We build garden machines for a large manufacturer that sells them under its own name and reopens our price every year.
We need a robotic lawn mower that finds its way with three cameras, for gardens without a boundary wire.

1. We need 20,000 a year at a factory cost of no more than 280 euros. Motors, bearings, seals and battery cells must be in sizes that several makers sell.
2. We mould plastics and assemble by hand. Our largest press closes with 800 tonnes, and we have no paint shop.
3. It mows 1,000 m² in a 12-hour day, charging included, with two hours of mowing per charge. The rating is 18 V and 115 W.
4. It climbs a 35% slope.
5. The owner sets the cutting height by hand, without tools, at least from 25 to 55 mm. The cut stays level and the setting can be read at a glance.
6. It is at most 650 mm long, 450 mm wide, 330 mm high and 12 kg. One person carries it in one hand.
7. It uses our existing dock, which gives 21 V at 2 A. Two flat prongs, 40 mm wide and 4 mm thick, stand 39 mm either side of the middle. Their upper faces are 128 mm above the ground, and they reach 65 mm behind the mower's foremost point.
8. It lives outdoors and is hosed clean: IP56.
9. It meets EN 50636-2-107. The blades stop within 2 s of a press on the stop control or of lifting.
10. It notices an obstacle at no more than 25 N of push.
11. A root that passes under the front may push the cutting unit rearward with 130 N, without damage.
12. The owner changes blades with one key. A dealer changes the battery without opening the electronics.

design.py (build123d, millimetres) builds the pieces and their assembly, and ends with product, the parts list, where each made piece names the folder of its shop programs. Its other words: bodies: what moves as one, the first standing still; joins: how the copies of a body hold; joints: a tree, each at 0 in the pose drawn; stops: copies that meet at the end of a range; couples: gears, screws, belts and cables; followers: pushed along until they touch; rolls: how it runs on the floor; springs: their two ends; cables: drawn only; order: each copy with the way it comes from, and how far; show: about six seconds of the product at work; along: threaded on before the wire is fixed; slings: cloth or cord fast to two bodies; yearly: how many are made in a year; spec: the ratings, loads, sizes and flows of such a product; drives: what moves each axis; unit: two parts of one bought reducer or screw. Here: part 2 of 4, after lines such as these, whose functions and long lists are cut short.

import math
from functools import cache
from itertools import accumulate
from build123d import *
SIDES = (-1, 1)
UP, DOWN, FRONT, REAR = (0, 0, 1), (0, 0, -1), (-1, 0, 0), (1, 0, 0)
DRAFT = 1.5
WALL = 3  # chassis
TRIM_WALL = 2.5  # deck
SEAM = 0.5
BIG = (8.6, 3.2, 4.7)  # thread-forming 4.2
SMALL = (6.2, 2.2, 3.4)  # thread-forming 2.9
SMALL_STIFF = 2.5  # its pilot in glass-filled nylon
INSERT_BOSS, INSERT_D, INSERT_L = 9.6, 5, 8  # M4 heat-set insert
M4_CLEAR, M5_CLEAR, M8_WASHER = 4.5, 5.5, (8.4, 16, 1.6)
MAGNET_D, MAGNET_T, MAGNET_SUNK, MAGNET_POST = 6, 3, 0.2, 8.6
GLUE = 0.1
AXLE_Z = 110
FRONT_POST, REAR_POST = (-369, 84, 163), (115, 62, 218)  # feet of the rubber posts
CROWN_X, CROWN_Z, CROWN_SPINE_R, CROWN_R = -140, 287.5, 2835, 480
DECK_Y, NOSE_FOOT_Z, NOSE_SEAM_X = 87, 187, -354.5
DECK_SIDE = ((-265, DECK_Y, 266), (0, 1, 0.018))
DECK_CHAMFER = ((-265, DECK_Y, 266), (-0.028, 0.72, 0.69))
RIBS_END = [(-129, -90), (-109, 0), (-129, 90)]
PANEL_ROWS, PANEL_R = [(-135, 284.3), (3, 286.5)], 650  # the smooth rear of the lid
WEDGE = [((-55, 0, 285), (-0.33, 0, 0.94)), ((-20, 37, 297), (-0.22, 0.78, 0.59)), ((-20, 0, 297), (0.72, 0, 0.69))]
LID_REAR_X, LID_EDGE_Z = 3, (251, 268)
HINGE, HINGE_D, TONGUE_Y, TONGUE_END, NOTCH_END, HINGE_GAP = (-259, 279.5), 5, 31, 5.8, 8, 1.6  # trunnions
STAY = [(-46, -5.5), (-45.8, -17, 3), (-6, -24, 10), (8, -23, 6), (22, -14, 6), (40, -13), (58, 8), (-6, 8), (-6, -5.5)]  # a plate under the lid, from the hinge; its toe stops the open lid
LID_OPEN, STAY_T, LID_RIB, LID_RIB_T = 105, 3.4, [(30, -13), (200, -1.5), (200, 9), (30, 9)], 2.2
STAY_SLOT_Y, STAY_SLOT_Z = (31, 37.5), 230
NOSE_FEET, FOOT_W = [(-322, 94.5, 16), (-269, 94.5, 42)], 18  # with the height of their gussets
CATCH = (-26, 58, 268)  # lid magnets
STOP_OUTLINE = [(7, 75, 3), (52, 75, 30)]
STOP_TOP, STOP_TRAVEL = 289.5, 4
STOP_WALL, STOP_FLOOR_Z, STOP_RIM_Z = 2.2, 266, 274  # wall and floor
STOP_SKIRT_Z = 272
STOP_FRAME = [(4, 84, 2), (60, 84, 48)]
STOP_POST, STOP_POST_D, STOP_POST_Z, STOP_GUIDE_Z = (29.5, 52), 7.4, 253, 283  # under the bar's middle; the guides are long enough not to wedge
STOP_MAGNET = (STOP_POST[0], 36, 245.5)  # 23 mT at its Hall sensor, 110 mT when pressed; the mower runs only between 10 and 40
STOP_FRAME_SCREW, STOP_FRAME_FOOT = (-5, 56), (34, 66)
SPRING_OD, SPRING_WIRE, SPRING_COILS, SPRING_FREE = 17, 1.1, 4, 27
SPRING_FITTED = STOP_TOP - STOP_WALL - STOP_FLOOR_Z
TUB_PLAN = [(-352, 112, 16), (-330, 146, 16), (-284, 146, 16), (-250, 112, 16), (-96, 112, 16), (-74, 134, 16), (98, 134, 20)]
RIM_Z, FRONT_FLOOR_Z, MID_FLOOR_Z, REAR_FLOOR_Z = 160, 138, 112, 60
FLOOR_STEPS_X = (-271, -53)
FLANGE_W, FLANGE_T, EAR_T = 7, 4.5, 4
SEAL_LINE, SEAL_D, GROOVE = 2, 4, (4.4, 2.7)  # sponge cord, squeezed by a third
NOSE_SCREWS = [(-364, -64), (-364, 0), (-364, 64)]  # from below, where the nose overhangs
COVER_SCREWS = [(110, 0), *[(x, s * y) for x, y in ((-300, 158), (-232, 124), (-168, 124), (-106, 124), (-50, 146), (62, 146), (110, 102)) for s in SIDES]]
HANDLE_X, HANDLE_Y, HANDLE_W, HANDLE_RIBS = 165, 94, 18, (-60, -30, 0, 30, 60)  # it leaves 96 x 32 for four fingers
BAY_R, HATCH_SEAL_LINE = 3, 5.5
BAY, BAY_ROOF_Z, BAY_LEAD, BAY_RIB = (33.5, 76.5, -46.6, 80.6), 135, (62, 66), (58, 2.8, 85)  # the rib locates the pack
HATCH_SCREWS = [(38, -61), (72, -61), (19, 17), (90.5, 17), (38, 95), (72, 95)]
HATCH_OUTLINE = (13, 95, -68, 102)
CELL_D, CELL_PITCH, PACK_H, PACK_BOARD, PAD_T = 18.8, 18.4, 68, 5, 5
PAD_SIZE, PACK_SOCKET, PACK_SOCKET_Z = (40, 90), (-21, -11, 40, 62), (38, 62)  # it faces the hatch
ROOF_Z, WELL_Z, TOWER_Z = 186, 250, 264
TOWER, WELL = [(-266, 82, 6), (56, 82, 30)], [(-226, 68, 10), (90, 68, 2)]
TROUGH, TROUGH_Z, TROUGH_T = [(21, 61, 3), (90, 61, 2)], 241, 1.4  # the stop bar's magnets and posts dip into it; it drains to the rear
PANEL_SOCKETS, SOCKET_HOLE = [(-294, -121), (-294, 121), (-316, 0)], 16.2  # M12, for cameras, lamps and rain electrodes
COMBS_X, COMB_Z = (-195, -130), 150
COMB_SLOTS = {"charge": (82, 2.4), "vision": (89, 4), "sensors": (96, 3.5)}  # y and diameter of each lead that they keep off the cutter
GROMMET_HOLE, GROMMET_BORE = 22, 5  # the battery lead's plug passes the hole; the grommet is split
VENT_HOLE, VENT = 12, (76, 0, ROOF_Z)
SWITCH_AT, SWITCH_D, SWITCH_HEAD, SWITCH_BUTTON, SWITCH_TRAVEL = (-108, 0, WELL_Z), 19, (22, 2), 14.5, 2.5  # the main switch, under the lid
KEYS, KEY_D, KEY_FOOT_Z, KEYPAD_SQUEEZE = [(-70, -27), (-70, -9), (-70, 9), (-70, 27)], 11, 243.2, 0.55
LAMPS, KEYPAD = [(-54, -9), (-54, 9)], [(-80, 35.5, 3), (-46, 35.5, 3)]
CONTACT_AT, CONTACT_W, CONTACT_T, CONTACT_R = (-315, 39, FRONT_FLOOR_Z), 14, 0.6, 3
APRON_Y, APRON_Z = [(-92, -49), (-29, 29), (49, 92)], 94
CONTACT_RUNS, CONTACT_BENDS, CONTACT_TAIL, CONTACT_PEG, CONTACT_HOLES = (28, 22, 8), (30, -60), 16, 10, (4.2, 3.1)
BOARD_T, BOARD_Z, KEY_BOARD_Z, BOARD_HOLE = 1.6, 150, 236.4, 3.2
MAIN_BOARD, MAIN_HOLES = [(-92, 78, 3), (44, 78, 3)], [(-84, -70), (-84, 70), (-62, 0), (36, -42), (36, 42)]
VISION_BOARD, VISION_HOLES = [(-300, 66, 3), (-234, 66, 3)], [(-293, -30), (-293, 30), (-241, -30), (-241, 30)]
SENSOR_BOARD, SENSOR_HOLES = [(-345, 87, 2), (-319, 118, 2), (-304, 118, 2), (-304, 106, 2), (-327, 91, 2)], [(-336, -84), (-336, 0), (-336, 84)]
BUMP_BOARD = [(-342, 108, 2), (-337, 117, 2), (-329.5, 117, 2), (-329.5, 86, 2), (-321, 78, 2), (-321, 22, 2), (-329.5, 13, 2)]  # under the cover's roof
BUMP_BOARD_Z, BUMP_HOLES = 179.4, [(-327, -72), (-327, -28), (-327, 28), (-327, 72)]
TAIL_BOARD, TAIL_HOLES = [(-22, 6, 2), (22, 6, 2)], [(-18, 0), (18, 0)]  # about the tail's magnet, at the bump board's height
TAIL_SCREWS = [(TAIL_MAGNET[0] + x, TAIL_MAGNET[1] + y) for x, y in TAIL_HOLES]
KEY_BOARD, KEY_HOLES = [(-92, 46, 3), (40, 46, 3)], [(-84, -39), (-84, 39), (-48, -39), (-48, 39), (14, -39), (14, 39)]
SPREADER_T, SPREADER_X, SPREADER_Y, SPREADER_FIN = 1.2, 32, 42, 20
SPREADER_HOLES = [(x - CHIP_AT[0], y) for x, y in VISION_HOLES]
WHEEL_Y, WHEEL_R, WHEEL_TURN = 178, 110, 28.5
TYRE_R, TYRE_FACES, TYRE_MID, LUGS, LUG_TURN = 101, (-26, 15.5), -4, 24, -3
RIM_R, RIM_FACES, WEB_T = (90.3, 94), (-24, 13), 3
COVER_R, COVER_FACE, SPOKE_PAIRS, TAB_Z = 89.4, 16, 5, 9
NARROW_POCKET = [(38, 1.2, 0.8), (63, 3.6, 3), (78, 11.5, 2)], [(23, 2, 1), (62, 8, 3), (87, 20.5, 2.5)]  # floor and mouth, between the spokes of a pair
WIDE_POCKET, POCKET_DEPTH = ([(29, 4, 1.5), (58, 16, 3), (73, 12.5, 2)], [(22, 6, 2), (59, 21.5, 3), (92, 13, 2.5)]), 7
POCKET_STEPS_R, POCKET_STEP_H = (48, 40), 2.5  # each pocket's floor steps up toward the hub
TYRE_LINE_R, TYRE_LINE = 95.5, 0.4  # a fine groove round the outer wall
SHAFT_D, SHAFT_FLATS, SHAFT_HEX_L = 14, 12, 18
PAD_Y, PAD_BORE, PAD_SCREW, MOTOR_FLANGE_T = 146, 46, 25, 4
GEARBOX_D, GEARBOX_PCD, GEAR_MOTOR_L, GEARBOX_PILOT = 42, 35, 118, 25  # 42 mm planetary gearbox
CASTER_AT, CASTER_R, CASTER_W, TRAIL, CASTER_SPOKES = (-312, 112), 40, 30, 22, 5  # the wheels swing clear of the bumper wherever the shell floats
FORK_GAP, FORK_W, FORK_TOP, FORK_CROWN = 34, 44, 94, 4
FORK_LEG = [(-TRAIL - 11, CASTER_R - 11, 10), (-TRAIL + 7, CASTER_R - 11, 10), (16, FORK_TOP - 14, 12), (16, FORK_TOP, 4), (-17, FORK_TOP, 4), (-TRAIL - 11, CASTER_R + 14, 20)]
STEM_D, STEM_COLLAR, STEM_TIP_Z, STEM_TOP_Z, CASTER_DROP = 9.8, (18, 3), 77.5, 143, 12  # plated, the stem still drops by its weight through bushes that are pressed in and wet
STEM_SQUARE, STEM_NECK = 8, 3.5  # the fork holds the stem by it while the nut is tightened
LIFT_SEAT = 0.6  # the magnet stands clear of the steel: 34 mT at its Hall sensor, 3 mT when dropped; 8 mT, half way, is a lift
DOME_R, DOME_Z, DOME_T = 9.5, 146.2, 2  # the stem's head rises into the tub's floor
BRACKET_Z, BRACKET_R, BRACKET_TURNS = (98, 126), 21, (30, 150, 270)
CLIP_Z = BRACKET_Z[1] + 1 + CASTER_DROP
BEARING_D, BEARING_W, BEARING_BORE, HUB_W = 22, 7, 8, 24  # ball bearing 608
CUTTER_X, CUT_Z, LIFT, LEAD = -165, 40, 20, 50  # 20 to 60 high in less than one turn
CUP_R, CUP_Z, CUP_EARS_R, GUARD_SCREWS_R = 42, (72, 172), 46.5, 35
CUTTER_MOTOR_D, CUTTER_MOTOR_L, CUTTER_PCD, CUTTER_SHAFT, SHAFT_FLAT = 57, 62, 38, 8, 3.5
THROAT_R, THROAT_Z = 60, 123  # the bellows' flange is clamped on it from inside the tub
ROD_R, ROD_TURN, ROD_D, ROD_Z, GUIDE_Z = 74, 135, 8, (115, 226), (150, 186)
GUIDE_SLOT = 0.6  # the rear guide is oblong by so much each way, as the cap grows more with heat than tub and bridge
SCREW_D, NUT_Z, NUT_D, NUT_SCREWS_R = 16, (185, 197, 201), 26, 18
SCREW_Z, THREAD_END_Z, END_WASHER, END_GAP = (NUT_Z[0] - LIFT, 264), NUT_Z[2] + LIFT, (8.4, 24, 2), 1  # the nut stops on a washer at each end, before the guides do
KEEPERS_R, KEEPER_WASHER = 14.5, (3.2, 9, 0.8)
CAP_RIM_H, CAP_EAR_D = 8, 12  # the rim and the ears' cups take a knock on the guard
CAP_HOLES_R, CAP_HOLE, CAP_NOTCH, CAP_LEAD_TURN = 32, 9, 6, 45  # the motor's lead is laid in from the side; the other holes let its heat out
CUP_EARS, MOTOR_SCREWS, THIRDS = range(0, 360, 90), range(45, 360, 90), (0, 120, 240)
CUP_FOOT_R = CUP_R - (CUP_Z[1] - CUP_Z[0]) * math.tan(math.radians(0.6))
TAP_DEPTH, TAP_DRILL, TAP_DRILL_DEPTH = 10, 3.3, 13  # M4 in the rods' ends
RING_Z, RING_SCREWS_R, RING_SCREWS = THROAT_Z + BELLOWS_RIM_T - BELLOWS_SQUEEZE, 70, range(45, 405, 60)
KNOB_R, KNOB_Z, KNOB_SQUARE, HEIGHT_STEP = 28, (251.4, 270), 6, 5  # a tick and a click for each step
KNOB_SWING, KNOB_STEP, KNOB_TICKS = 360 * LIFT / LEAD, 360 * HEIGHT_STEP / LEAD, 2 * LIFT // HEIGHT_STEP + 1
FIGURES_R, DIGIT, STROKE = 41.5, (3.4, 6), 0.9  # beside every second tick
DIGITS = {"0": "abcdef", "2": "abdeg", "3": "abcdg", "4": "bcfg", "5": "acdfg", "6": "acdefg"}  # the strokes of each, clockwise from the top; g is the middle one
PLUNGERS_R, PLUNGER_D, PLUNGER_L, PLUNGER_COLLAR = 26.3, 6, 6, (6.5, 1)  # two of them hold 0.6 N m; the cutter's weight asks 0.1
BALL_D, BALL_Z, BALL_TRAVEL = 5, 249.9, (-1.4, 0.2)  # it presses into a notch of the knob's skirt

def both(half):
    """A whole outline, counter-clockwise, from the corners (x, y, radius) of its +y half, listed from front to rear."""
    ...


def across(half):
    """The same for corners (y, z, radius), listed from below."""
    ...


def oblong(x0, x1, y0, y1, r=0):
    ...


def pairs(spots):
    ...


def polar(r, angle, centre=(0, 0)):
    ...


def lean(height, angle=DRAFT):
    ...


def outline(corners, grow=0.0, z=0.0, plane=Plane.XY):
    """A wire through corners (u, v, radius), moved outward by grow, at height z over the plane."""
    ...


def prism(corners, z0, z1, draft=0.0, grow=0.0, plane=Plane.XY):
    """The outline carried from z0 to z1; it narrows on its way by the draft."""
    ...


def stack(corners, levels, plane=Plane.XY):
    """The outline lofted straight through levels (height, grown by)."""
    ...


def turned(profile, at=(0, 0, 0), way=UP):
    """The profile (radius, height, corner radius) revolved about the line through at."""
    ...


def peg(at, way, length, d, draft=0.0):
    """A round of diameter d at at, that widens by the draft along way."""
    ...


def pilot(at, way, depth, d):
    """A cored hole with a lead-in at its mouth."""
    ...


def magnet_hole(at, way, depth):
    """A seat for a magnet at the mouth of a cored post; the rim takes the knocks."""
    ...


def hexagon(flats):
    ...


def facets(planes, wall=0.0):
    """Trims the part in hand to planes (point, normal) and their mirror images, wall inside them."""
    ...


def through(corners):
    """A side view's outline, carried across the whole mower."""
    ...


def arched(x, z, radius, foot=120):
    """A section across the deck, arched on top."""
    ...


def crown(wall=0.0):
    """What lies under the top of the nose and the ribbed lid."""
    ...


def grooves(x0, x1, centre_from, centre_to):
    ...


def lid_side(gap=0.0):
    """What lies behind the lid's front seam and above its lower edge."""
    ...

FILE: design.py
@cache
def lid_body(wall=0.0):
    with BuildPart() as ribbed:
        with BuildSketch(Plane.XY.offset(200 - wall)):
            with BuildLine():
                end = ThreePointArc(*[(x - wall, y) for x, y in RIBS_END])
                Polyline(end @ 1, (-280 - wall, 90), (-280 - wall, -90), end @ 0)
            make_face()
        extrude(amount=100)
        add(crown(wall * 1.15), mode=Mode.INTERSECT)
    with BuildPart() as wedge:
        add(prism(oblong(-70, 0, -60, 60), 277 - wall, 300))
        facets(WEDGE, wall)
    with BuildPart() as body:
        add(ribbed.part)
        add(Solid.make_loft([arched(x - wall * k, z - wall, PANEL_R, 210 - wall) for k, (x, z) in enumerate(PANEL_ROWS)], ruled=True))
        facets([DECK_SIDE, DECK_CHAMFER, ((LID_REAR_X - 0.1, 0, LID_EDGE_Z[1]), (1, 0, 0.02))], wall)
        add(wedge.part & prism(oblong(-80, LID_REAR_X - 4 - wall, -70, 70), 270, 310))
    return body.part


def lid_rib(corners, y, t):
    """A plate under the lid, from an outline about the hinge."""
    hx, hz = HINGE
    with BuildPart() as rib:
        add(prism(oblong(hx - 60, 0, y - t / 2, y + t / 2), hz + 10, hz - 30, 0.6))
        add(through([(hx + u, hz + v, *r) for u, v, *r in corners]), mode=Mode.INTERSECT)
        add(crown(2), mode=Mode.INTERSECT)
    return rib.part


def toe():
    """The rearmost point (x, z) of the stays' toes when the lid is open."""
    arc = outline(STAY).rotate(Axis.Z, LID_OPEN).edges().filter_by(GeomType.CIRCLE).sort_by(Axis.Y)[0]
    tip = max((arc @ (k / 20) for k in range(21)), key=lambda p: p.X)
    return HINGE[0] + tip.X, HINGE[1] + tip.Y


@cache
def make_lid():
    hx, hz = HINGE
    notch = TONGUE_Y + SEAM
    with BuildPart() as room:
        add(lid_body(TRIM_WALL))
        add([peg(at, UP, 30, MAGNET_D + 3.4, 0.6) for at in pairs([CATCH])], mode=Mode.SUBTRACT)
    with BuildPart() as lid:
        add(lid_body())
        add(through(lid_side()), mode=Mode.INTERSECT)
        add(room.part, mode=Mode.SUBTRACT)
        add(grooves(-280, -100, -280, -100) & prism(both([(-280, 70), (RIBS_END[0][0] + 4, 70), (RIBS_END[1][0] - 3, 12)]), 260, 295), mode=Mode.SUBTRACT)
        add([lid_rib(corners, s * (notch + STAY_T / 2), t) for s in SIDES for corners, t in ((STAY, STAY_T), (LID_RIB, LID_RIB_T))])
        add(prism(oblong(-280, hx + NOTCH_END, -notch, notch), 260, 295), mode=Mode.SUBTRACT)
        add([peg((hx, s * (notch + 1), hz), (0, -s, 0), 4.5, HINGE_D) for s in SIDES])
        add(prism(both([(-17.5, 31, 1), (-9.5, 38, 1)]), 280, 300), mode=Mode.SUBTRACT)  # finger lift
        add(peg((-161, 0, CROWN_Z - 1.6), UP, 3, 3), mode=Mode.SUBTRACT)
        add([magnet_hole(at, UP, 13) for at in pairs([CATCH])], mode=Mode.SUBTRACT)
    return lid.part


def make_stop_bar():
    with BuildPart() as bar:
        add(prism(both(STOP_OUTLINE), STOP_SKIRT_Z, STOP_TOP, DRAFT, 0.3))
        chamfer(bar.faces().sort_by(Axis.Z)[-1].edges(), 1.4)
        add(prism(both(STOP_OUTLINE), STOP_SKIRT_Z, STOP_TOP - STOP_WALL, DRAFT, 0.3 - STOP_WALL), mode=Mode.SUBTRACT)
        for x, y in pairs([STOP_POST]):
            add(peg((x, y, STOP_POST_Z), UP, STOP_TOP - 1 - STOP_POST_Z, STOP_POST_D, 0.55))
            add(pilot((x, y, STOP_POST_Z), UP, STOP_TOP - STOP_WALL - STOP_POST_Z, BIG[1]), mode=Mode.SUBTRACT)
        for at in pairs([STOP_MAGNET]):
            add(peg(at, UP, STOP_TOP - 1 - at[2], MAGNET_POST, 0.55))
            add(magnet_hole(at, UP, STOP_TOP - STOP_WALL - at[2]), mode=Mode.SUBTRACT)
    return bar.part


def make_stop_frame():
    skirt, (front, _, _), (rear, _, _), r = WELL_Z + 1, *STOP_OUTLINE, STOP_POST_D / 2 + 0.2
    with BuildPart() as room:
        add(prism(both(STOP_FRAME), WELL_Z - 1, STOP_RIM_Z - 2, 1, -1.8))
        add(prism(both(STOP_OUTLINE), STOP_FLOOR_Z - TRIM_WALL, STOP_RIM_Z, -1, 2.8), mode=Mode.SUBTRACT)
        add([prism(oblong(26, 70, s * 46, s * 90), STOP_FLOOR_Z - TRIM_WALL, STOP_RIM_Z, -1) for s in SIDES], mode=Mode.SUBTRACT)  # well and skirt are one wall at the corners
    with BuildPart() as frame:
        add(prism(both(STOP_FRAME), skirt, STOP_RIM_Z, 1, 0.2))
        add([prism([(x - 6, y - 7, 5), (front - 2, y - 7), (front - 2, y + 7), (x - 6, y + 7, 5)], skirt, skirt + WALL, 1) for x, y in pairs([STOP_FRAME_SCREW])])
        add(room.part, mode=Mode.SUBTRACT)
        add(prism(both(STOP_OUTLINE), STOP_FLOOR_Z, STOP_RIM_Z, -1, 0.8), mode=Mode.SUBTRACT)
        for x, y in pairs([STOP_POST]):  # the guides flare sideways, so that the bar rocks when one end is pressed
            add(turned([(0, STOP_POST_Z), (7, STOP_POST_Z), (7.2, STOP_FLOOR_Z - 1), (7, STOP_GUIDE_Z), (0, STOP_GUIDE_Z)], (x, y, 0)))
            ends = [outline(oblong(x - a, x + a, y - b, y + b, a - 0.1), z=z) for z, a, b in ((STOP_POST_Z, r, r + 0.1), (STOP_GUIDE_Z, r + 0.32, r + 1.7))]
            add(Solid.make_loft(ends, ruled=True), mode=Mode.SUBTRACT)
        for x, y, _ in pairs([STOP_MAGNET]):  # the skirt lands on pads in line with the magnets
            add(peg((x, y, STOP_FLOOR_Z + 1), DOWN, WALL + 2, MAGNET_POST + 2.9), mode=Mode.SUBTRACT)
            add([prism(oblong(x0, x0 + 6, y - 1.2, y + 1.2), STOP_FLOOR_Z - 1, STOP_SKIRT_Z - STOP_TRAVEL, 1) for x0 in (front - 1.5, rear - 4.5)])
        add([peg((x, y, WELL_Z), UP, STOP_FLOOR_Z - 1 - WELL_Z, 4, 0.6) for x, y in pairs([STOP_FRAME_FOOT])])
        add([peg((x, y, skirt), UP, WALL, BIG[2]) for x, y in pairs([STOP_FRAME_SCREW])], mode=Mode.SUBTRACT)
    return frame.part


def make_stop_spring():
    with BuildPart() as spring:
        with BuildSketch():
            Circle(SPRING_OD / 2)
            Circle(SPRING_OD / 2 - SPRING_WIRE, mode=Mode.SUBTRACT)
        extrude(amount=SPRING_FITTED)
    return spring.part


def make_keypad():
    under = WELL_Z - WALL
    with BuildPart() as pad:
        add(prism(both(KEYPAD), under - 1, under))
        for z0, z1, outer, inner in ((under - 1, KEY_BOARD_Z + BOARD_T - KEYPAD_SQUEEZE, 0, -2), (under, under + KEYPAD_SQUEEZE, -0.2, -1.8)):  # the board presses the skirt up, and the bead seals
            add(prism(both(KEYPAD), z0, z1, DRAFT, outer) - prism(both(KEYPAD), z0, z1, -DRAFT, inner))
        for x, y in KEYS:
            add(turned([(0, KEY_FOOT_Z), (2.4, KEY_FOOT_Z), (2.6, under - 0.5), (KEY_D / 2, under - 0.5), (KEY_D / 2 - 0.15, WELL_Z + 2.5, 1), (0, WELL_Z + 2.5)], (x, y, 0)))
        add([peg((x, y, under), UP, WALL, 3.6, -1) for x, y in LAMPS])
    return pad.part


# ---------------------------------------------------------------- chassis


def floor_under(x, y):
    """The height of the tub's floor, inside, at a spot."""
    if x > BAY[0] and BAY[2] < y < BAY[3]:
        return BAY_ROOF_Z + WALL
    return WALL + (FRONT_FLOOR_Z if x < FLOOR_STEPS_X[0] else MID_FLOOR_Z if x < FLOOR_STEPS_X[1] else REAR_FLOOR_Z)


@cache
def tub_body(wall=0.0):
    a, b = FLOOR_STEPS_X
    floors = [(-400, FRONT_FLOOR_Z), (a - 1, FRONT_FLOOR_Z, 2), (a + 1, MID_FLOOR_Z, 5), (b - 1, MID_FLOOR_Z, 2), (b + 2, REAR_FLOOR_Z, 8), (140, REAR_FLOOR_Z), (140, 200), (-400, 200)]
    with BuildPart() as body:
        add(prism(both(TUB_PLAN), RIM_Z, REAR_FLOOR_Z - 5, DRAFT, -wall))
        add(prism(floors, -200, 200, grow=-wall, plane=Plane.XZ), mode=Mode.INTERSECT)
        add(prism(oblong(*BAY, BAY_R), BAY_ROOF_Z + wall, REAR_FLOOR_Z - 1, -DRAFT, wall), mode=Mode.SUBTRACT)
    return body.part


def rod_spots():
    return [polar(ROD_R, ROD_TURN + turn, (CUTTER_X, 0)) for turn in (0, 180)]


def ring_screws():
    return [polar(RING_SCREWS_R, turn, (CUTTER_X, 0)) for turn in RING_SCREWS]


def stem_dome(x, y, wall=0.0):
    return turned([(0, FRONT_FLOOR_Z), (DOME_R + 0.3 + wall, FRONT_FLOOR_Z), (DOME_R + wall, DOME_Z + wall, 1 + wall), (0, DOME_Z + wall)], (x, y, 0))


def bracket_screws():
    return pairs([polar(BRACKET_R, turn, CASTER_AT) for turn in BRACKET_TURNS])


def pad_screws(side, y=PAD_Y):
    return [(a * PAD_SCREW, side * y, AXLE_Z + b * PAD_SCREW) for a in SIDES for b in SIDES]


def ear(x, y, r):
    """An outline that reaches from the tub's wall out round a spot."""
    plan = both(TUB_PLAN)
    feet = []
    for a, b in zip(plan, plan[1:] + plan[:1]):
        a, b = Vector(*a[:2]), Vector(*b[:2])
        feet.append(a + (b - a) * min(max((Vector(x, y) - a).dot(b - a) / (b - a).dot(b - a), 0), 1))
    foot = min(feet, key=lambda p: (p - Vector(x, y)).length)
    out = (Vector(x, y) - foot).normalized()
    side = Vector(-out.Y, out.X) * r
    corners = [(foot - out - side, 0), (Vector(x, y) + out * r - side, r - 0.2), (Vector(x, y) + out * r + side, r - 0.2), (foot - out + side, 0)]
    return [(p.X, p.Y, k) for p, k in corners]


def band(corners, z0, z1, draft, line, half):
    """A rib or groove that follows the outline, line outside it."""
    return prism(corners, z0, z1, draft, line + half) - prism(corners, z0, z1, -draft, line - half)


@cache
def make_tub():
    boards = MAIN_HOLES + VISION_HOLES + SENSOR_HOLES
    inner = TUB_PLAN[-1][0]
    with BuildPart() as handle:
        loop = [(inner - 1.5, HANDLE_Y), (HANDLE_X, HANDLE_Y, 18)]
        add(prism(both(loop), RIM_Z, RIM_Z - 15, DRAFT))
        open_end = both([(inner - 20, HANDLE_Y), loop[1]])
        add(prism(open_end, RIM_Z, RIM_Z - 15, -DRAFT, -HANDLE_W), mode=Mode.SUBTRACT)
        add(prism(open_end, RIM_Z - WALL, RIM_Z - 16, -DRAFT, -WALL - 0.4) - prism(open_end, RIM_Z - WALL, RIM_Z - 16, DRAFT, WALL + 0.4 - HANDLE_W), mode=Mode.SUBTRACT)
        add([prism(oblong(HANDLE_X - HANDLE_W + 1.5, HANDLE_X - 1.5, y - 1.1, y + 1.1), RIM_Z - 1, RIM_Z - 15, 1) for y in HANDLE_RIBS])
    with BuildPart() as tub:
        add(tub_body())
        add(prism(both(TUB_PLAN), RIM_Z, RIM_Z - FLANGE_T, DRAFT, FLANGE_W))
        add(handle.part)
        add([prism(ear(x, y, BIG[0] / 2 + 0.7), RIM_Z, RIM_Z - EAR_T, DRAFT) for x, y in COVER_SCREWS + NOSE_SCREWS])
        add([peg((x, y, RIM_Z), DOWN, 15, BIG[0], -0.8) for x, y in COVER_SCREWS])
        for s in SIDES:  # the gear motors' seats
            add(peg((0, s * PAD_Y, AXLE_Z), (0, -s, 0), 15.5, PAD_BORE + 8, 1))
            add([peg(at, (0, -s, 0), 15.5, BIG[0], 1) for at in pad_screws(s)])
            add([prism([polar(r, turn + d, (0, AXLE_Z)) for r, d in ((24, -3), (34, -2.1), (34, 2.1), (24, 3))], -s * (PAD_Y - 15.5), -s * (PAD_Y - 1), 0.6, plane=Plane.XZ) for turn in range(45, 360, 90)])
        add(tub_body(WALL), mode=Mode.SUBTRACT)
        add(band(both(TUB_PLAN), RIM_Z, RIM_Z - GROOVE[1], DRAFT, SEAL_LINE, GROOVE[0] / 2), mode=Mode.SUBTRACT)
        add([pilot((x, y, RIM_Z), DOWN, 12.5, BIG[1]) for x, y in COVER_SCREWS] + [peg((x, y, RIM_Z), DOWN, EAR_T, BIG[2], 0.6) for x, y in NOSE_SCREWS], mode=Mode.SUBTRACT)
        add([peg((0, s * PAD_Y, AXLE_Z), (0, -s, 0), 19, PAD_BORE + 0.2, -0.55) for s in SIDES], mode=Mode.SUBTRACT)
        add([pilot(at, (0, -s, 0), 12.5, BIG[1]) for s in SIDES for at in pad_screws(s)], mode=Mode.SUBTRACT)
        # the cutter's throat, with the bosses of the bellows' ring and the guide rods' sockets
        add(peg((CUTTER_X, 0, THROAT_Z), DOWN, THROAT_Z - MID_FLOOR_Z - 1, 2 * (THROAT_R + WALL), 1))
        add(peg((CUTTER_X, 0, THROAT_Z), DOWN, THROAT_Z - MID_FLOOR_Z, 2 * THROAT_R, 1), mode=Mode.SUBTRACT)
        add([peg((x, y, RING_Z), DOWN, RING_Z - MID_FLOOR_Z - 1, SMALL[0], 0.6) for x, y in ring_screws()])
        for x, y in rod_spots():
            mouth = GUIDE_Z[0] - LIFT - END_GAP
            add(peg((x, y, mouth), DOWN, mouth - ROD_Z[0] + 1, ROD_D + 5, 1))
            add(pilot((x, y, mouth), DOWN, mouth - ROD_Z[0], ROD_D + 0.3), mode=Mode.SUBTRACT)
        add([peg((x, y, MID_FLOOR_Z), UP, WALL, M4_CLEAR) for x, y in rod_spots()], mode=Mode.SUBTRACT)
        # the apron that keeps clippings from the charging contacts
        for y0, y1 in APRON_Y:
            add(prism(oblong(TUB_PLAN[0][0] + 1.5, TUB_PLAN[0][0] + 4.6, y0, y1), FRONT_FLOOR_Z + 1, APRON_Z, 0.6))
        # stiffening ribs
        for x in (-233, -98):
            add(prism(oblong(x - 1.1, x + 1.1, -109.5, 109.5), MID_FLOOR_Z + 1, MID_FLOOR_Z + WALL + 8, 1))
        add([prism(oblong(-52, BAY[0] - 3.5, y - 1.1, y + 1.1), REAR_FLOOR_Z + 1, REAR_FLOOR_Z + WALL + 9, 1) & tub_body(1) for y in (-36, 36)])
        # combs for the leads that pass the cutter
        for x, s in ((x, s) for x in COMBS_X for s in SIDES):
            add(prism(oblong(x - 1.3, x + 1.3, s * 77, s * 110.4), MID_FLOOR_Z + 1, COMB_Z + 6, 0.6))
            add([prism(oblong(x - 2, x + 2, s * y - d / 2, s * y + d / 2), COMB_Z - 3, COMB_Z + 7, -1, 0.1) for y, d in COMB_SLOTS.values()], mode=Mode.SUBTRACT)
        # domes over the casters' stems, and the rib in the battery's bay
        add([stem_dome(x, y, DOME_T) for x, y in pairs([CASTER_AT])])
        add([stem_dome(x, y) for x, y in pairs([CASTER_AT])], mode=Mode.SUBTRACT)
        add(prism(oblong(BAY_RIB[0], BAY[1] + 2.5, -BAY[2], BAY_RIB[1] - BAY[2]), BAY_ROOF_Z + 1, BAY_RIB[2], 0.6))
        # bosses for boards, casters, hatch and contacts
        add([pilot((x, y, RING_Z), DOWN, RING_Z - MID_FLOOR_Z - WALL, SMALL[1]) for x, y in ring_screws()], mode=Mode.SUBTRACT)
        add([peg((x, y, BOARD_Z), DOWN, BOARD_Z + 1 - floor_under(x, y), SMALL[0], 0.6) for x, y in boards])
        add([pilot((x, y, BOARD_Z), DOWN, 10, SMALL[1]) for x, y in boards], mode=Mode.SUBTRACT)
        add([peg((x, y, MID_FLOOR_Z), UP, BOARD_Z - 12 - MID_FLOOR_Z, 3.6, -0.6) for x, y in boards if floor_under(x, y) < FRONT_FLOOR_Z], mode=Mode.SUBTRACT)
        blind = [(x, y, FRONT_FLOOR_Z) for x, y in bracket_screws()] + [(x, y, REAR_FLOOR_Z) for x, y in HATCH_SCREWS]
        add([peg((x, y, z + 1), UP, 13, BIG[0], -0.8) for x, y, z in blind])
        add([pilot(at, UP, 12, BIG[1]) for at in blind], mode=Mode.SUBTRACT)
        add(peg((*BAY_LEAD, BAY_ROOF_Z), UP, WALL, GROMMET_HOLE), mode=Mode.SUBTRACT)
        add([peg((x, y, z + INSERT_L), DOWN, INSERT_L - 1, INSERT_BOSS + 1, 0.8) for x, y, z in pairs([CONTACT_AT])])
        add([peg(at, UP, INSERT_L, INSERT_D) for at in pairs([CONTACT_AT])], mode=Mode.SUBTRACT)
        add([peg((x + CONTACT_PEG, y, z), DOWN, 2, 2.9) for x, y, z in pairs([CONTACT_AT])])
    return tub.part


def cover_body(wall=0.0):
    x, z = toe()
    with BuildPart() as tower:
        add(prism(both(TOWER), ROOF_Z - 8, TOWER_Z - wall, 1.2, 0.15 - wall))
        add(prism(both(WELL), WELL_Z - wall, TOWER_Z + 1, -2, wall), mode=Mode.SUBTRACT)
        add(prism(oblong(-1, 90, -99, 99), WELL_Z - wall, TOWER_Z + 1, -2, wall), mode=Mode.SUBTRACT)
        add(prism(both(TROUGH), TROUGH_Z - min(wall, TROUGH_T), WELL_Z + 1, -2, wall), mode=Mode.SUBTRACT)
        for s in SIDES:  # the lid's stays swing in these slots, until their toes meet the rear wall
            add(prism(oblong(-280, x - lean(z - STAY_SLOT_Z, 1), s * STAY_SLOT_Y[0], s * STAY_SLOT_Y[1]), STAY_SLOT_Z - wall, TOWER_Z + 1, -1, wall), mode=Mode.SUBTRACT)
    with BuildPart() as body:
        add(stack(both(TUB_PLAN), [(RIM_Z - 5 * bool(wall), -2.4 - wall), (ROOF_Z - 4 - wall / 2, -3.2 - wall), (ROOF_Z - wall, -7 - wall / 2)]))
        add(tower.part)
    return body.part

def dial_strokes(number, x, y):
    """The strokes (x, y, size along x, size along y) of a two-digit number about a spot, read from the mower's tail."""
    (w, h), t = DIGIT, STROKE
    row, post, upright = (h - t) / 2, (w - t) / 2, ((h + t) / 2, t)
    strokes = {"a": (-row, 0, t, w), "b": (-row / 2, post, *upright), "c": (row / 2, post, *upright), "d": (row, 0, t, w), "e": (row / 2, -post, *upright), "f": (-row / 2, -post, *upright), "g": (0, 0, t, w)}
    return [(x + strokes[k][0], y + (place - 0.5) * (w + 1.2) + strokes[k][1], *strokes[k][2:]) for place, digit in enumerate(str(number)) for k in DIGITS[digit]]


@cache
def make_cover():
    hx, hz = HINGE
    under = WELL_Z - WALL
    with BuildPart() as cover:
        add(cover_body())
        add(prism(both(TUB_PLAN), RIM_Z, RIM_Z + WALL, DRAFT, FLANGE_W))
        add(prism(both(TUB_PLAN), RIM_Z, RIM_Z - 3, 4, -WALL - 0.3))  # the lip that locates it
        add([prism(ear(x, y, BIG[0] / 2 + 0.7), RIM_Z, RIM_Z + WALL, DRAFT) for x, y in COVER_SCREWS + NOSE_SCREWS])
        add([peg((x, y, RIM_Z + 1), UP, 13, BIG[0], -0.8) for x, y in NOSE_SCREWS])
        add([prism(ear(x + 4.5, y, 14), RIM_Z, RIM_Z + WALL, DRAFT) for x, y, _ in pairs([FRONT_POST])])
        for x, y, z in pairs([REAR_POST]):
            add(prism(ear(x, y, 14), RIM_Z, RIM_Z + WALL, DRAFT))
            add([prism([(x - 23.5, y + d - 1.1), (x - 9, y + d - 1.1), (x - 9, y + d + 1.1), (x - 23.5, y + d + 1.1)], RIM_Z + 1, ROOF_Z - 5, 0.8) for d in (-5, 5)])
            add(turned([(0, RIM_Z + 1), (12.5, RIM_Z + 1), (10, z, 2), (0, z)], (x, y, 0)))
            add(turned([(0, RIM_Z), (10, RIM_Z), (7.6, z - WALL), (0, z - WALL)], (x, y, 0)), mode=Mode.SUBTRACT)
        add(cover_body(WALL), mode=Mode.SUBTRACT)
        add([peg((x, y, RIM_Z), UP, WALL, BIG[2]) for x, y in COVER_SCREWS] + [pilot((x, y, RIM_Z), UP, 11.5, BIG[1]) for x, y in NOSE_SCREWS], mode=Mode.SUBTRACT)
        add([peg(at, DOWN, WALL, M4_CLEAR) for at in pairs([FRONT_POST, REAR_POST])], mode=Mode.SUBTRACT)
        add([peg(VENT, DOWN, WALL, VENT_HOLE), peg(SWITCH_AT, DOWN, WALL, SWITCH_D + 0.2)] + [peg((x, y, ROOF_Z), DOWN, WALL, SOCKET_HOLE) for x, y in PANEL_SOCKETS], mode=Mode.SUBTRACT)
        blind = [(x, y, NOSE_FOOT_Z) for x, y, _ in pairs(NOSE_FEET)] + [(x, y, WELL_Z + 1) for x, y in pairs([STOP_FRAME_SCREW])]
        add([turned([(0, -13.5), (BIG[0] / 2, -13.5), (BIG[0] / 2 + 0.15, -3), (6, -2), (6, 0), (0, 0)], at) for at in blind])
        add([pilot(at, DOWN, 11.5, BIG[1]) for at in blind], mode=Mode.SUBTRACT)
        for x, y in BUMP_HOLES + TAIL_SCREWS:  # blind, so they stand out of the roof
            add([peg((x, y, BUMP_BOARD_Z + BOARD_T), UP, WALL, SMALL[0], 2), peg((x, y, ROOF_Z + 6), DOWN, 7, SMALL[0], 2)])
            add(pilot((x, y, BUMP_BOARD_Z + BOARD_T), UP, 9, SMALL[1]), mode=Mode.SUBTRACT)
        # the console: hinge posts, lid catches, keys, and the height knob's gland, plungers and dial
        add([prism(oblong(hx - 2, hx + 2, s * (TONGUE_Y - 4.2), s * (TONGUE_Y - 0.8)), TOWER_Z - 1, hz - HINGE_D / 2 - 0.2, 0.6) for s in SIDES])
        for x, y, z in pairs([CATCH]):
            add(peg((x, y, z), DOWN, z - WELL_Z + 1, MAGNET_D + 3.4, 0.6))
            add(magnet_hole((x, y, z), DOWN, z - WELL_Z), mode=Mode.SUBTRACT)
        add([peg((x, y, WELL_Z), DOWN, WALL, d) for spots, d in ((KEYS, KEY_D + 0.6), (LAMPS, 3.8)) for x, y in spots], mode=Mode.SUBTRACT)
        add([peg((x, y, KEY_BOARD_Z + BOARD_T), UP, under + 1 - KEY_BOARD_Z - BOARD_T, SMALL[0], 0.6) for x, y in KEY_HOLES])
        add([pilot((x, y, KEY_BOARD_Z + BOARD_T), UP, 10, SMALL[1]) for x, y in KEY_HOLES], mode=Mode.SUBTRACT)
        add(peg((CUTTER_X, 0, WELL_Z - 5), UP, 4, 16, 2))
        add(turned([(0, -6), (4.15, -6), (4.15, -2.7), (5.65, -2.7), (5.65, -0.4), (6, 0), (0, 0)], (CUTTER_X, 0, WELL_Z)), mode=Mode.SUBTRACT)
        for s in SIDES:
            add(peg((CUTTER_X, s * PLUNGERS_R, WELL_Z - PLUNGER_L - 2.5), UP, PLUNGER_L + 1, PLUNGER_D + 4, 1))
            add(peg((CUTTER_X, s * PLUNGERS_R, WELL_Z - PLUNGER_L - 0.2), UP, PLUNGER_L + 0.2, PLUNGER_D - 0.12, 0.5), mode=Mode.SUBTRACT)
        with BuildSketch(Plane((CUTTER_X, 0, WELL_Z))):
            with PolarLocations(KNOB_R + 5, KNOB_TICKS, -KNOB_SWING, 2 * KNOB_SWING, endpoint=True):
                Rectangle(6, 1.2)
            for k in range(0, KNOB_TICKS, 2):
                for x, y, a, b in dial_strokes(CUT_Z + LIFT - k * HEIGHT_STEP, *polar(FIGURES_R, k * KNOB_STEP - KNOB_SWING)):
                    with Locations((x, y)):
                        Rectangle(a, b)
        extrude(amount=-0.4, mode=Mode.SUBTRACT)
    return cover.part


def make_battery_hatch():
    top, bay, half = REAR_FLOOR_Z, oblong(*BAY, BAY_R), GROOVE[0] / 2
    with BuildPart() as hatch:
        add(prism(oblong(*HATCH_OUTLINE, 9), top, top - WALL, 3))
        add(band(bay, top - 1, top - GROOVE[1] - 2.3, 3, HATCH_SEAL_LINE, half + 2))
        add(band(bay, top, top + 2.5, 3, 0.4, 1.1))  # the spigot that locates it
        add(band(bay, top, top - GROOVE[1], DRAFT, HATCH_SEAL_LINE, half), mode=Mode.SUBTRACT)
        add([peg((x, y, top), DOWN, WALL, BIG[2]) for x, y in HATCH_SCREWS], mode=Mode.SUBTRACT)
    return hatch.part


def make_battery_pad():
    with BuildPart() as pad:
        with BuildSketch():
            RectangleRounded(*PAD_SIZE, 4)
        extrude(amount=PAD_T)
    return pad.part


def strip_section(start, runs, bends, radius, t):
    """The face of a bent strip seen from its side: straight runs with bends between them (+ turns left); its thickness lies to the left."""
    at, way, near, far = Vector(*start), Vector(1, 0), [], []
    for run, bend in zip(runs, [*bends, 0]):
        left = Vector(-way.Y, way.X)
        near.append(Edge.make_line(at, at + way * run))
        far.append(Edge.make_line(at + left * t, at + left * t + way * run))
        at += way * run
        if bend:
            pivot = Axis(at + left * (radius + t if bend > 0 else -radius), UP)
            swing = lambda p, share: pivot.position + (p - pivot.position).rotate(Axis.Z, bend * share)
            near.append(Edge.make_three_point_arc(*(swing(at, k) for k in (0, 0.5, 1))))
            far.append(Edge.make_three_point_arc(*(swing(at + left * t, k) for k in (0, 0.5, 1))))
            at, way = swing(at, 1), way.rotate(Axis.Z, bend)
    return Face(Wire([*near, *far, Edge.make_line(near[0] @ 0, far[0] @ 0), Edge.make_line(near[-1] @ 1, far[-1] @ 1)]))


def make_charging_contact():
    """Built as it is stamped, bending up from the stud's hole along +x."""
    with BuildPart() as contact:
        with BuildSketch(Plane.XZ):
            add(strip_section((-CONTACT_TAIL, 0), (CONTACT_TAIL + CONTACT_RUNS[0], *CONTACT_RUNS[1:]), CONTACT_BENDS, CONTACT_R, CONTACT_T))
        extrude(amount=CONTACT_W / 2, both=True)
        add([peg((x, 0, 0), UP, CONTACT_T, d) for x, d in zip((0, -CONTACT_PEG), CONTACT_HOLES)], mode=Mode.SUBTRACT)
    return contact.part


def bare_board(corners, holes):
    with BuildPart() as board:
        add(prism(both(corners), 0, BOARD_T))
        with Locations(*[(x, y, BOARD_T) for x, y in holes]):
            Hole(BOARD_HOLE / 2)
    return board.part


def make_main_board():
    return bare_board(MAIN_BOARD, MAIN_HOLES)


def make_vision_board():
    return bare_board(VISION_BOARD, VISION_HOLES)


def make_sensor_board():
    return bare_board(SENSOR_BOARD, SENSOR_HOLES)


def make_bump_board():
    return bare_board(BUMP_BOARD, BUMP_HOLES)


def make_tail_board():
    return bare_board(TAIL_BOARD, TAIL_HOLES)


def make_key_board():
    return bare_board(KEY_BOARD, KEY_HOLES)


def make_heat_spreader():
    t = SPREADER_T
    with BuildPart() as spreader:
        with BuildSketch(Plane.YZ):
            half = strip_section((0, 0), (SPREADER_Y - 2 * t, SPREADER_FIN), (90,), t, t)
            add([half, half.mirror(Plane.YZ)])
        extrude(amount=SPREADER_X, both=True)
        add([peg((x, y, 0), UP, t, SMALL[2]) for x, y in SPREADER_HOLES], mode=Mode.SUBTRACT)
    return spreader.part


# ---------------------------------------------------------------- drive wheels


def make_motor_flange():
    """Its face on the tub is z = 0."""
    t = MOTOR_FLANGE_T
    with BuildPart() as flange:
        add(prism(oblong(-PAD_SCREW, PAD_SCREW, -PAD_SCREW, PAD_SCREW, 1), 0, t, 2, 7))
        add(turned([(GEARBOX_D / 2 + 0.2, 0), (GEARBOX_D / 2 + 0.3, -4), (PAD_BORE / 2 - 0.6, -4), (PAD_BORE / 2 - 0.15, -3), (PAD_BORE / 2 - 0.1, 0)]))
        add(peg((0, 0, t), UP, 5, 25.8, -1))
        add(turned([(0, 0), (GEARBOX_PILOT / 2 + 0.05, 0), (GEARBOX_PILOT / 2 + 0.05, 2.2), (SHAFT_D / 2 + 1, 2.2), (SHAFT_D / 2 + 1, t), (11, t), (11, t + 4.4), (11.4, t + 5), (0, t + 5)]), mode=Mode.SUBTRACT)
        add(turned([(23.7, 0), (23.7, 1.55), (26.4, 1.55), (26.4, 0)]), mode=Mode.SUBTRACT)  # for an O-ring 48 x 2
        add([peg((*polar(GEARBOX_PCD / 2, turn), 0), UP, t, M4_CLEAR, 0.6) for turn in range(0, 360, 90)], mode=Mode.SUBTRACT)
        add([peg((a * PAD_SCREW, b * PAD_SCREW, 0), UP, t, BIG[2], 0.6) for a in SIDES for b in SIDES], mode=Mode.SUBTRACT)
    return flange.part


def rim_outside():
    return [(RIM_R[1] - 0.35, RIM_FACES[0]), (RIM_R[1], 0), (RIM_R[1] - 0.25, RIM_FACES[1])]


def tab_turns():
    return [360 * (k + 0.5) / (2 * SPOKE_PAIRS) for k in range(2 * SPOKE_PAIRS)]


@cache
def make_wheel_body():
    low, high = RIM_FACES
    with BuildPart() as wheel:
        with BuildSketch(Plane.XZ):
            Polygon((3.3, 0), (RIM_R[0], 0), (RIM_R[0] + 0.3, low), *rim_outside(), (RIM_R[0] + 0.2, high), (RIM_R[0], WEB_T), (3.3, WEB_T), align=None)
        revolve(axis=Axis.Z)
        add(peg((0, 0, 0), DOWN, SHAFT_HEX_L, 19.5, -0.8))
        add(turned([(44, 0), (44.2, -10), (45.8, -10), (46, 0)]))
        for k in range(2 * SPOKE_PAIRS):
            add(prism(oblong(8.5, RIM_R[0] + 1.5, -1.05, 1.05), 0, -13, 0.8).rotate(Axis.Z, 180 * k / SPOKE_PAIRS))
        add(prism(hexagon(SHAFT_FLATS + 0.06), 0, -SHAFT_HEX_L, -0.5), mode=Mode.SUBTRACT)
        add(turned([(0, -SHAFT_HEX_L), (7.6, -SHAFT_HEX_L), (6, 1.6 - SHAFT_HEX_L), (0, 1.6 - SHAFT_HEX_L)]), mode=Mode.SUBTRACT)
        tab = Face(outline([(RIM_R[0] + 1, TAB_Z), (COVER_R + 0.1, TAB_Z), (COVER_R + 0.12, TAB_Z + 1), (RIM_R[0] + 1, high - 0.3)], plane=Plane.XZ))
        window = Face(outline(oblong(COVER_R - 2.4, RIM_R[0], -1, WEB_T + 1), plane=Plane.XZ))
        add([Solid.revolve(tab, 10, Axis.Z).rotate(Axis.Z, turn - 5) for turn in tab_turns()])
        add([Solid.revolve(window, 12, Axis.Z).rotate(Axis.Z, turn - 6) for turn in tab_turns()], mode=Mode.SUBTRACT)
    return wheel.part


def lug(face):
    """One lug from the tyre's middle to a side face; it wraps a little round the shoulder."""
    way = math.copysign(1, face)
    rows = [(TYRE_MID, WHEEL_R, 4.4, 1.9), (face - 2.5 * way, WHEEL_R - 0.4, 3.9, 1.6), (face + 0.8 * way, WHEEL_R - 3.5, 3.2, 1.3)]
    return Solid.make_loft([outline([(TYRE_R - 4 + k * 0.3, -root), (tip, -top), (tip, top), (TYRE_R - 4 + k * 0.3, root)], z=z) for k, (z, tip, root, top) in enumerate(rows)], ruled=True)


@cache
def make_tyre():
    low, high = TYRE_FACES
    with BuildPart() as tyre:
        add(turned([(RIM_R[0] + 0.3, RIM_FACES[0]), (RIM_R[0] + 0.4, low), (TYRE_R - 0.6, low, 1.5), (TYRE_R, TYRE_MID), (TYRE_R - 0.6, high, 1.5), (RIM_R[0] + 0.3, high), (RIM_R[0] + 0.2, RIM_FACES[1]), *rim_outside()[::-1]]))
        add(turned([(TYRE_LINE_R, high - TYRE_LINE), (TYRE_LINE_R + 2 * TYRE_LINE, high + TYRE_LINE), (TYRE_LINE_R - 2 * TYRE_LINE, high + TYRE_LINE)]), mode=Mode.SUBTRACT)
        add([lug(face).rotate(Axis.Z, LUG_TURN + 360 * (k + stagger) / LUGS) for face, stagger in ((high, 0), (low, 0.5)) for k in range(LUGS)])
    return tyre.part


def hub_cover_body(wall=0.0):
    z = COVER_FACE - wall
    if wall:
        profile = [(0, WEB_T - 1), (COVER_R - wall, WEB_T - 1), (COVER_R - wall - 0.2, z), (85.5, z + 0.6), (62, z + 7), (21, z), (18.2, z + 0.3), (16.4, z + 5.5), (0, z + 5.7)]
    else:
        bead = [(COVER_R - 0.5, WEB_T), (COVER_R + 0.75, TAB_Z - 1.6), (COVER_R + 0.75, TAB_Z - 0.35), (COVER_R + 0.5, TAB_Z - 0.11), (COVER_R, TAB_Z - 0.1)]  # its bevel lets go when pried
        boss = [(20.3, z - 0.2, 1), (18, z + 7.5, 1.8), (14, z + 7.5, 0.8), (12, z + 5.3, 0.8), (0, z + 6)]
        profile = [(0, WEB_T), *bead, (COVER_R - 0.15, z, 1), (85.5, z + 0.7), (62, z + 7), *boss]
    with BuildPart() as body:
        add(turned(profile))
        for (floor, mouth), turn, step in zip((NARROW_POCKET, WIDE_POCKET), (0, 180 / SPOKE_PAIRS), POCKET_STEPS_R):
            pocket = Solid.make_loft([outline(both(floor), wall * 0.8, z - POCKET_DEPTH), outline(both(mouth), wall * 0.95, COVER_FACE + 8)], ruled=True)
            pocket -= peg((0, 0, z - POCKET_DEPTH + POCKET_STEP_H), DOWN, POCKET_STEP_H + 1, 2 * (step - 0.7 * wall), 20)
            add([pocket.rotate(Axis.Z, turn + 360 * k / SPOKE_PAIRS) for k in range(SPOKE_PAIRS)], mode=Mode.SUBTRACT)
    return body.part


@cache
def make_hub_cover():
    with BuildPart() as cover:
        add(hub_cover_body())
        add(hub_cover_body(2), mode=Mode.SUBTRACT)
        add(peg((0, 0, COVER_FACE + 5.6), UP, 1, 2.4), mode=Mode.SUBTRACT)
    return cover.part


# ---------------------------------------------------------------- casters


def make_caster_bracket():
    low, high = BRACKET_Z
    with BuildPart() as bracket:
        add(peg((0, 0, low), UP, high - low, 18, 0.8))
        add(prism([(*polar(BRACKET_R + 12, turn), 5.9) for turn in BRACKET_TURNS], high, high - WALL, 2))
        for turn in BRACKET_TURNS:
            add(peg((*polar(BRACKET_R, turn), high), UP, FRONT_FLOOR_Z - high, 10, -1))
            add((prism(oblong(7, 16, -1.1, 1.1), high - 1, low + 2, 0.6) & prism([(6, low + 2), (9, low + 2), (15.5, high), (6, high)], -2, 2, plane=Plane.XZ)).rotate(Axis.Z, turn))
            add(peg((*polar(BRACKET_R, turn), high - WALL), UP, 16, BIG[2], 0.55), mode=Mode.SUBTRACT)
        add(turned([(0, low), (6.4, low), (6.04, low + 0.5), (5.96, low + 9), (5.4, low + 9.5), (5.3, (low + high) / 2), (5.4, high - 9.5), (5.96, high - 9), (6.04, high - 0.5), (6.4, high), (0, high)]), mode=Mode.SUBTRACT)
    return bracket.part


def make_caster_stem():
    r, (collar, t) = STEM_D / 2, STEM_COLLAR
    with BuildPart() as stem:
        with BuildSketch(Plane.XZ):
            Polygon((0, STEM_TIP_Z), (3.2, STEM_TIP_Z), (4, STEM_TIP_Z + 1), (4, FORK_TOP), (collar / 2, FORK_TOP), (collar / 2, FORK_TOP + t), (r, FORK_TOP + t), (r, CLIP_Z), (4, CLIP_Z), (4, CLIP_Z + 1.05), (r, CLIP_Z + 1.05),
                    (r, STEM_TOP_Z - 0.6), (r - 0.5, STEM_TOP_Z), ((MAGNET_D + GLUE) / 2, STEM_TOP_Z), ((MAGNET_D + GLUE) / 2, STEM_TOP_Z - LIFT_SEAT), (0, STEM_TOP_Z - LIFT_SEAT), align=None)
        revolve(axis=Axis.Z)
        with BuildSketch(Plane.XY.offset(FORK_TOP)):
            Rectangle(STEM_SQUARE, STEM_SQUARE)
        extrude(amount=-STEM_NECK)
    return stem.part


def fork_room():
    gap = FORK_GAP / 2
    return prism(across([(gap + 0.35, 10), (gap + 0.03, CASTER_R - 5), (gap, CASTER_R + 7), (gap - 0.6, FORK_TOP - FORK_CROWN, 3)]), -70, 50, plane=Plane.YZ)


def stem_hole(depth):
    half = STEM_SQUARE / 2 + 0.1
    return prism(oblong(-half, half, -half, half), FORK_TOP, FORK_TOP - depth, -0.55)


def make_caster_fork():
    with BuildPart() as fork:
        add(stack(FORK_LEG, [(-FORK_W / 2, -0.3), (0, 0), (FORK_W / 2, -0.3)], Plane.XZ))
        for s in SIDES:
            add(prism(FORK_LEG, s * FORK_W / 2, s * (FORK_W / 2 - 2), 3, -3.3, Plane.XZ) - peg((-TRAIL, -30, CASTER_R), (0, 1, 0), 60, 17), mode=Mode.SUBTRACT)
        add(fork_room(), mode=Mode.SUBTRACT)
        add(peg((-TRAIL, -30, CASTER_R), (0, 1, 0), 60, 8.2), mode=Mode.SUBTRACT)
        add(stem_hole(FORK_CROWN), mode=Mode.SUBTRACT)
    return fork.part


def make_caster_wheel():
    """Its dished face is +z; the ribs lie behind it."""
    half, hub, seat, rim = CASTER_W / 2, HUB_W / 2, HUB_W / 2 - BEARING_W, CASTER_R - 1.2
    bore = [(9.9, 0), (10, seat), (BEARING_D / 2 - 0.13, seat), (BEARING_D / 2 - 0.07, hub - 0.4), (BEARING_D / 2 + 0.4, hub)]
    with BuildPart() as wheel:
        with BuildSketch(Plane.XZ):
            with BuildLine():
                Polyline((rim, -half), (rim - 2, -half), (rim - 2.3, hub - 5), (14, hub - 5), (13.7, -hub), *[(r, -z) for r, z in bore[:0:-1]], *bore, (13.8, hub), (15, hub - 2.4), (rim - 3.6, hub - 2.4), (rim - 2, half), (rim, half))
                ThreePointArc((rim, half), (CASTER_R, 0), (rim, -half))
            make_face()
        revolve(axis=Axis.Z)
        for turn in range(0, 360, 360 // CASTER_SPOKES):
            add(prism(oblong(13, rim - 1, -1.1, 1.1), hub - 4, 0.5 - hub, 0.8).rotate(Axis.Z, turn + 18))
            add(prism([(13, -3), (rim - 1.5, -1.6), (rim - 1.5, 1.6), (13, 3)], hub - 3, hub - 0.8, 20).rotate(Axis.Z, turn + 18))
            add(peg((*polar(25, turn + 54), hub - 4), DOWN, 8, 13.5, -1))
            add(peg((*polar(25, turn + 54), hub - 2), DOWN, 7.8, 9.5, -1), mode=Mode.SUBTRACT)
    return wheel.part


# ---------------------------------------------------------------- cutter and height unit, about the cutter's axis


def make_motor_cup():
    low, high = CUP_Z
    with BuildPart() as cup:
        add(turned([(0, low), (CUP_FOOT_R, low, 0.8), (CUP_R, high), (0, high)]))
        for turn in CUP_EARS:
            add(prism([(CUP_R - 2, -3.2), (CUP_EARS_R + 3.2, -3.2, 3), (CUP_EARS_R + 3.2, 3.2, 3), (CUP_R - 2, 3.2)], high, high - 12, 0.8).rotate(Axis.Z, turn))
        add(turned([(0, low + WALL), (CUP_FOOT_R - TRIM_WALL, low + WALL, 1), (CUP_R - TRIM_WALL, high), (0, high)]), mode=Mode.SUBTRACT)
        add(peg((0, 0, low), DOWN, 7.3, 27, -1))
        add(turned([(0, low - 7.3), (11.4, low - 7.3), (11, low - 6.8), (11, low), (9.05, low), (9.05, low + WALL), (0, low + WALL)]), mode=Mode.SUBTRACT)
        add([peg((*polar(GUARD_SCREWS_R + 1, turn), low + 1), UP, 11, SMALL[0] + 1, -0.8) for turn in THIRDS])
        add([pilot((*polar(GUARD_SCREWS_R, turn), low), UP, 10, SMALL_STIFF) for turn in THIRDS], mode=Mode.SUBTRACT)
        add([pilot((*polar(CUP_EARS_R, turn), high), DOWN, 10, SMALL_STIFF) for turn in CUP_EARS], mode=Mode.SUBTRACT)
        add([peg((*polar(CUTTER_PCD / 2, turn), low), UP, WALL, M4_CLEAR) for turn in MOTOR_SCREWS], mode=Mode.SUBTRACT)
    return cup.part


def make_cup_cap():
    base, (_, top, _) = CUP_Z[1], NUT_Z
    bore, flare = ROD_D / 2 + 0.1, [(GUIDE_Z[0], 0.6), (GUIDE_Z[0] + 0.5, 0.2), (base, 0), (GUIDE_Z[1] - 0.5, 0.13), (GUIDE_Z[1], 0.6)]
    with BuildPart() as cap:
        with BuildSketch(Plane.XY.offset(base)):
            Circle(CUP_R + 1)
            for turn in (0, 90):
                SlotCenterToCenter(2 * CUP_EARS_R, CAP_EAR_D, turn)
            SlotCenterToCenter(2 * ROD_R, 15, ROD_TURN)
        extrude(amount=WALL)
        add(turned([(CUP_R - TRIM_WALL - 0.15, base), (CUP_R - TRIM_WALL - 0.5, base - 3), (CUP_R - TRIM_WALL - 1.8, base - 3), (CUP_R - TRIM_WALL - 2, base)]))
        add(turned([(0, base + 1), (26, base + 1), (25, top, 2), (0, top)]))
        add(turned([(CUP_R - 1.6, base + 1), (CUP_R + 0.8, base + 1), (CUP_R + 0.65, base + CAP_RIM_H), (CUP_R - 1.45, base + CAP_RIM_H)]))
        add([peg((*polar(CUP_EARS_R, turn), base + 1), UP, CAP_RIM_H - 1, CAP_EAR_D - 0.2, -1) for turn in CUP_EARS])
        add([peg((*polar(CUP_EARS_R, turn), base + WALL), UP, CAP_RIM_H, CAP_EAR_D - 4.4, 1) for turn in CUP_EARS], mode=Mode.SUBTRACT)
        for turn in (ROD_TURN, ROD_TURN + 180):
            add(prism(oblong(24, ROD_R - 5, -1.1, 1.1), base + 1, GUIDE_Z[1] - 1, 0.8).rotate(Axis.Z, turn))
            add(turned([(0, GUIDE_Z[0]), (6.6, GUIDE_Z[0]), (6.9, base), (6.7, GUIDE_Z[1]), (0, GUIDE_Z[1])], (*polar(ROD_R, turn), 0)))
        add(turned([(0, GUIDE_Z[0]), *[(bore + wider, z) for z, wider in flare], (0, GUIDE_Z[1])], (*polar(ROD_R, ROD_TURN), 0)), mode=Mode.SUBTRACT)
        add(stack(oblong(ROD_R - bore - GUIDE_SLOT, ROD_R + bore + GUIDE_SLOT, -bore, bore, bore - 0.1), flare).rotate(Axis.Z, ROD_TURN + 180), mode=Mode.SUBTRACT)
        add(turned([(0, base), (23.5, base), (22.6, top - TRIM_WALL), (NUT_D / 2 + 0.1, top - TRIM_WALL), (NUT_D / 2 + 0.1, top), (0, top)]), mode=Mode.SUBTRACT)
        for turn in (ROD_TURN - 90, ROD_TURN + 90):
            add(peg((*polar(NUT_SCREWS_R, turn), top - 1), DOWN, 11, SMALL[0], -0.8))
            add(pilot((*polar(NUT_SCREWS_R, turn), top), DOWN, 10.5, SMALL[1]), mode=Mode.SUBTRACT)
        add([peg((*polar(CUP_EARS_R, turn), base), UP, WALL, SMALL[2]) for turn in CUP_EARS], mode=Mode.SUBTRACT)
        add([peg((*polar(CAP_HOLES_R, turn), base), UP, WALL, CAP_HOLE) for turn in range(15, 360, 30) if (turn - ROD_TURN) % 180], mode=Mode.SUBTRACT)
        add(prism(oblong(CAP_HOLES_R, CUP_R + 5, -CAP_NOTCH / 2, CAP_NOTCH / 2), base - 4, base + WALL).rotate(Axis.Z, CAP_LEAD_TURN), mode=Mode.SUBTRACT)
        add(prism(oblong(CUP_R - 4, CUP_R + 5, -CAP_NOTCH / 2, CAP_NOTCH / 2), base + WALL, base + CAP_RIM_H, -1).rotate(Axis.Z, CAP_LEAD_TURN), mode=Mode.SUBTRACT)
    return cap.part


def make_guide_rod():
    length = ROD_Z[1] - ROD_Z[0]
    with BuildPart() as rod:
        Cylinder(ROD_D / 2, length, align=(Align.CENTER, Align.CENTER, Align.MIN))
        chamfer(rod.edges().filter_by(GeomType.CIRCLE), 0.5)
        add([tapped((0, 0, z), way) for z, way in ((0, UP), (length, DOWN))], mode=Mode.SUBTRACT)
    return rod.part


def tapped(at, way):
    """A blind M4 hole."""
    return turned([(0, 0), (2, 0), (2, TAP_DEPTH), (TAP_DRILL / 2, TAP_DEPTH), (TAP_DRILL / 2, TAP_DRILL_DEPTH), (0, TAP_DRILL_DEPTH + 1)], at, way)


def make_height_bridge():
    """Along x; it joins the guide rods' tops and carries the lead screw's bearing."""
    mouth, low, top = GUIDE_Z[1] + LIFT + END_GAP, ROD_Z[1], ROD_Z[1] + WALL
    plan = [(-ROD_R - 8, 8, 7), (0, 17, 60), (ROD_R + 8, 8, 7)]
    with BuildPart() as bridge:
        add(prism(both(plan), low, top + 6, 1))
        add(prism(both(plan), top, top + 6, -1, -2.4), mode=Mode.SUBTRACT)
        add([peg((0, 0, top), UP, BEARING_W, BEARING_D + 8.5, -1)] + [peg((s * KEEPERS_R, 0, top), UP, BEARING_W, SMALL[0] + 0.4, -1) for s in SIDES])
        add(turned([(0, low), (9, low), (9, top), (BEARING_D / 2 - 0.045, top), (BEARING_D / 2 - 0.03, top + BEARING_W - 0.4), (BEARING_D / 2 + 0.4, top + BEARING_W), (0, top + BEARING_W)]), mode=Mode.SUBTRACT)
        for s in SIDES:
            add(peg((s * ROD_R, 0, low), DOWN, low - mouth, ROD_D + 5.5, -0.8))
            add(pilot((s * ROD_R, 0, mouth), UP, low - mouth, ROD_D + 0.4), mode=Mode.SUBTRACT)
            add(peg((s * ROD_R, 0, low), UP, WALL, M4_CLEAR), mode=Mode.SUBTRACT)
            add(pilot((s * KEEPERS_R, 0, top + BEARING_W), DOWN, BEARING_W + WALL, SMALL_STIFF), mode=Mode.SUBTRACT)
    return bridge.part


def squared(z0, z1, play=0.0, draft=0.0):
    """The square on the lead screw's 8 mm end."""
    half = (KNOB_SQUARE + play) / 2
    return peg((0, 0, z1), DOWN, z1 - z0, CUTTER_SHAFT + play, draft) & prism(oblong(-half, half, -half, half), z1, z0, -draft)


def make_height_knob():
    (low, top), seat = KNOB_Z, SCREW_Z[1]
    with BuildPart() as knob:
        add(turned([(0, low), (KNOB_R, low), (KNOB_R - 0.6, top, 2), (0, top)]))
        add([peg((*polar(KNOB_R + 4.4, 15 + 30 * k), low + 3), UP, top - low, 11, 1.5) for k in range(12)], mode=Mode.SUBTRACT)
        add(turned([(7, low), (KNOB_R - 3.4, low), (KNOB_R - 3.9, top - TRIM_WALL), (7.4, top - TRIM_WALL)]), mode=Mode.SUBTRACT)
        add(peg((0, 0, low), DOWN, 1.6, 10.9, -2))  # keeps the O-ring in its seat
        add([squared(low, seat, 0.1, 0.55), peg((0, 0, low), DOWN, 1.6, CUTTER_SHAFT + 0.4, 5)], mode=Mode.SUBTRACT)
        apex = BALL_Z + BALL_D / math.sqrt(2)
        notch = prism([(0, apex), (-3, apex - 3), (3, apex - 3)], KNOB_R - 5, KNOB_R + 1, plane=Plane.YZ)
        add([notch.rotate(Axis.Z, 90 + k * KNOB_STEP) for k in range(LEAD // HEIGHT_STEP)], mode=Mode.SUBTRACT)
        add([peg((0, 0, seat), UP, TRIM_WALL, M4_CLEAR), peg((0, 0, seat + TRIM_WALL), UP, top - seat, 8.6, 1)], mode=Mode.SUBTRACT)
        add(prism(oblong(12, KNOB_R - 4, -0.7, 0.7), top - 0.4, top), mode=Mode.SUBTRACT)
    return knob.part
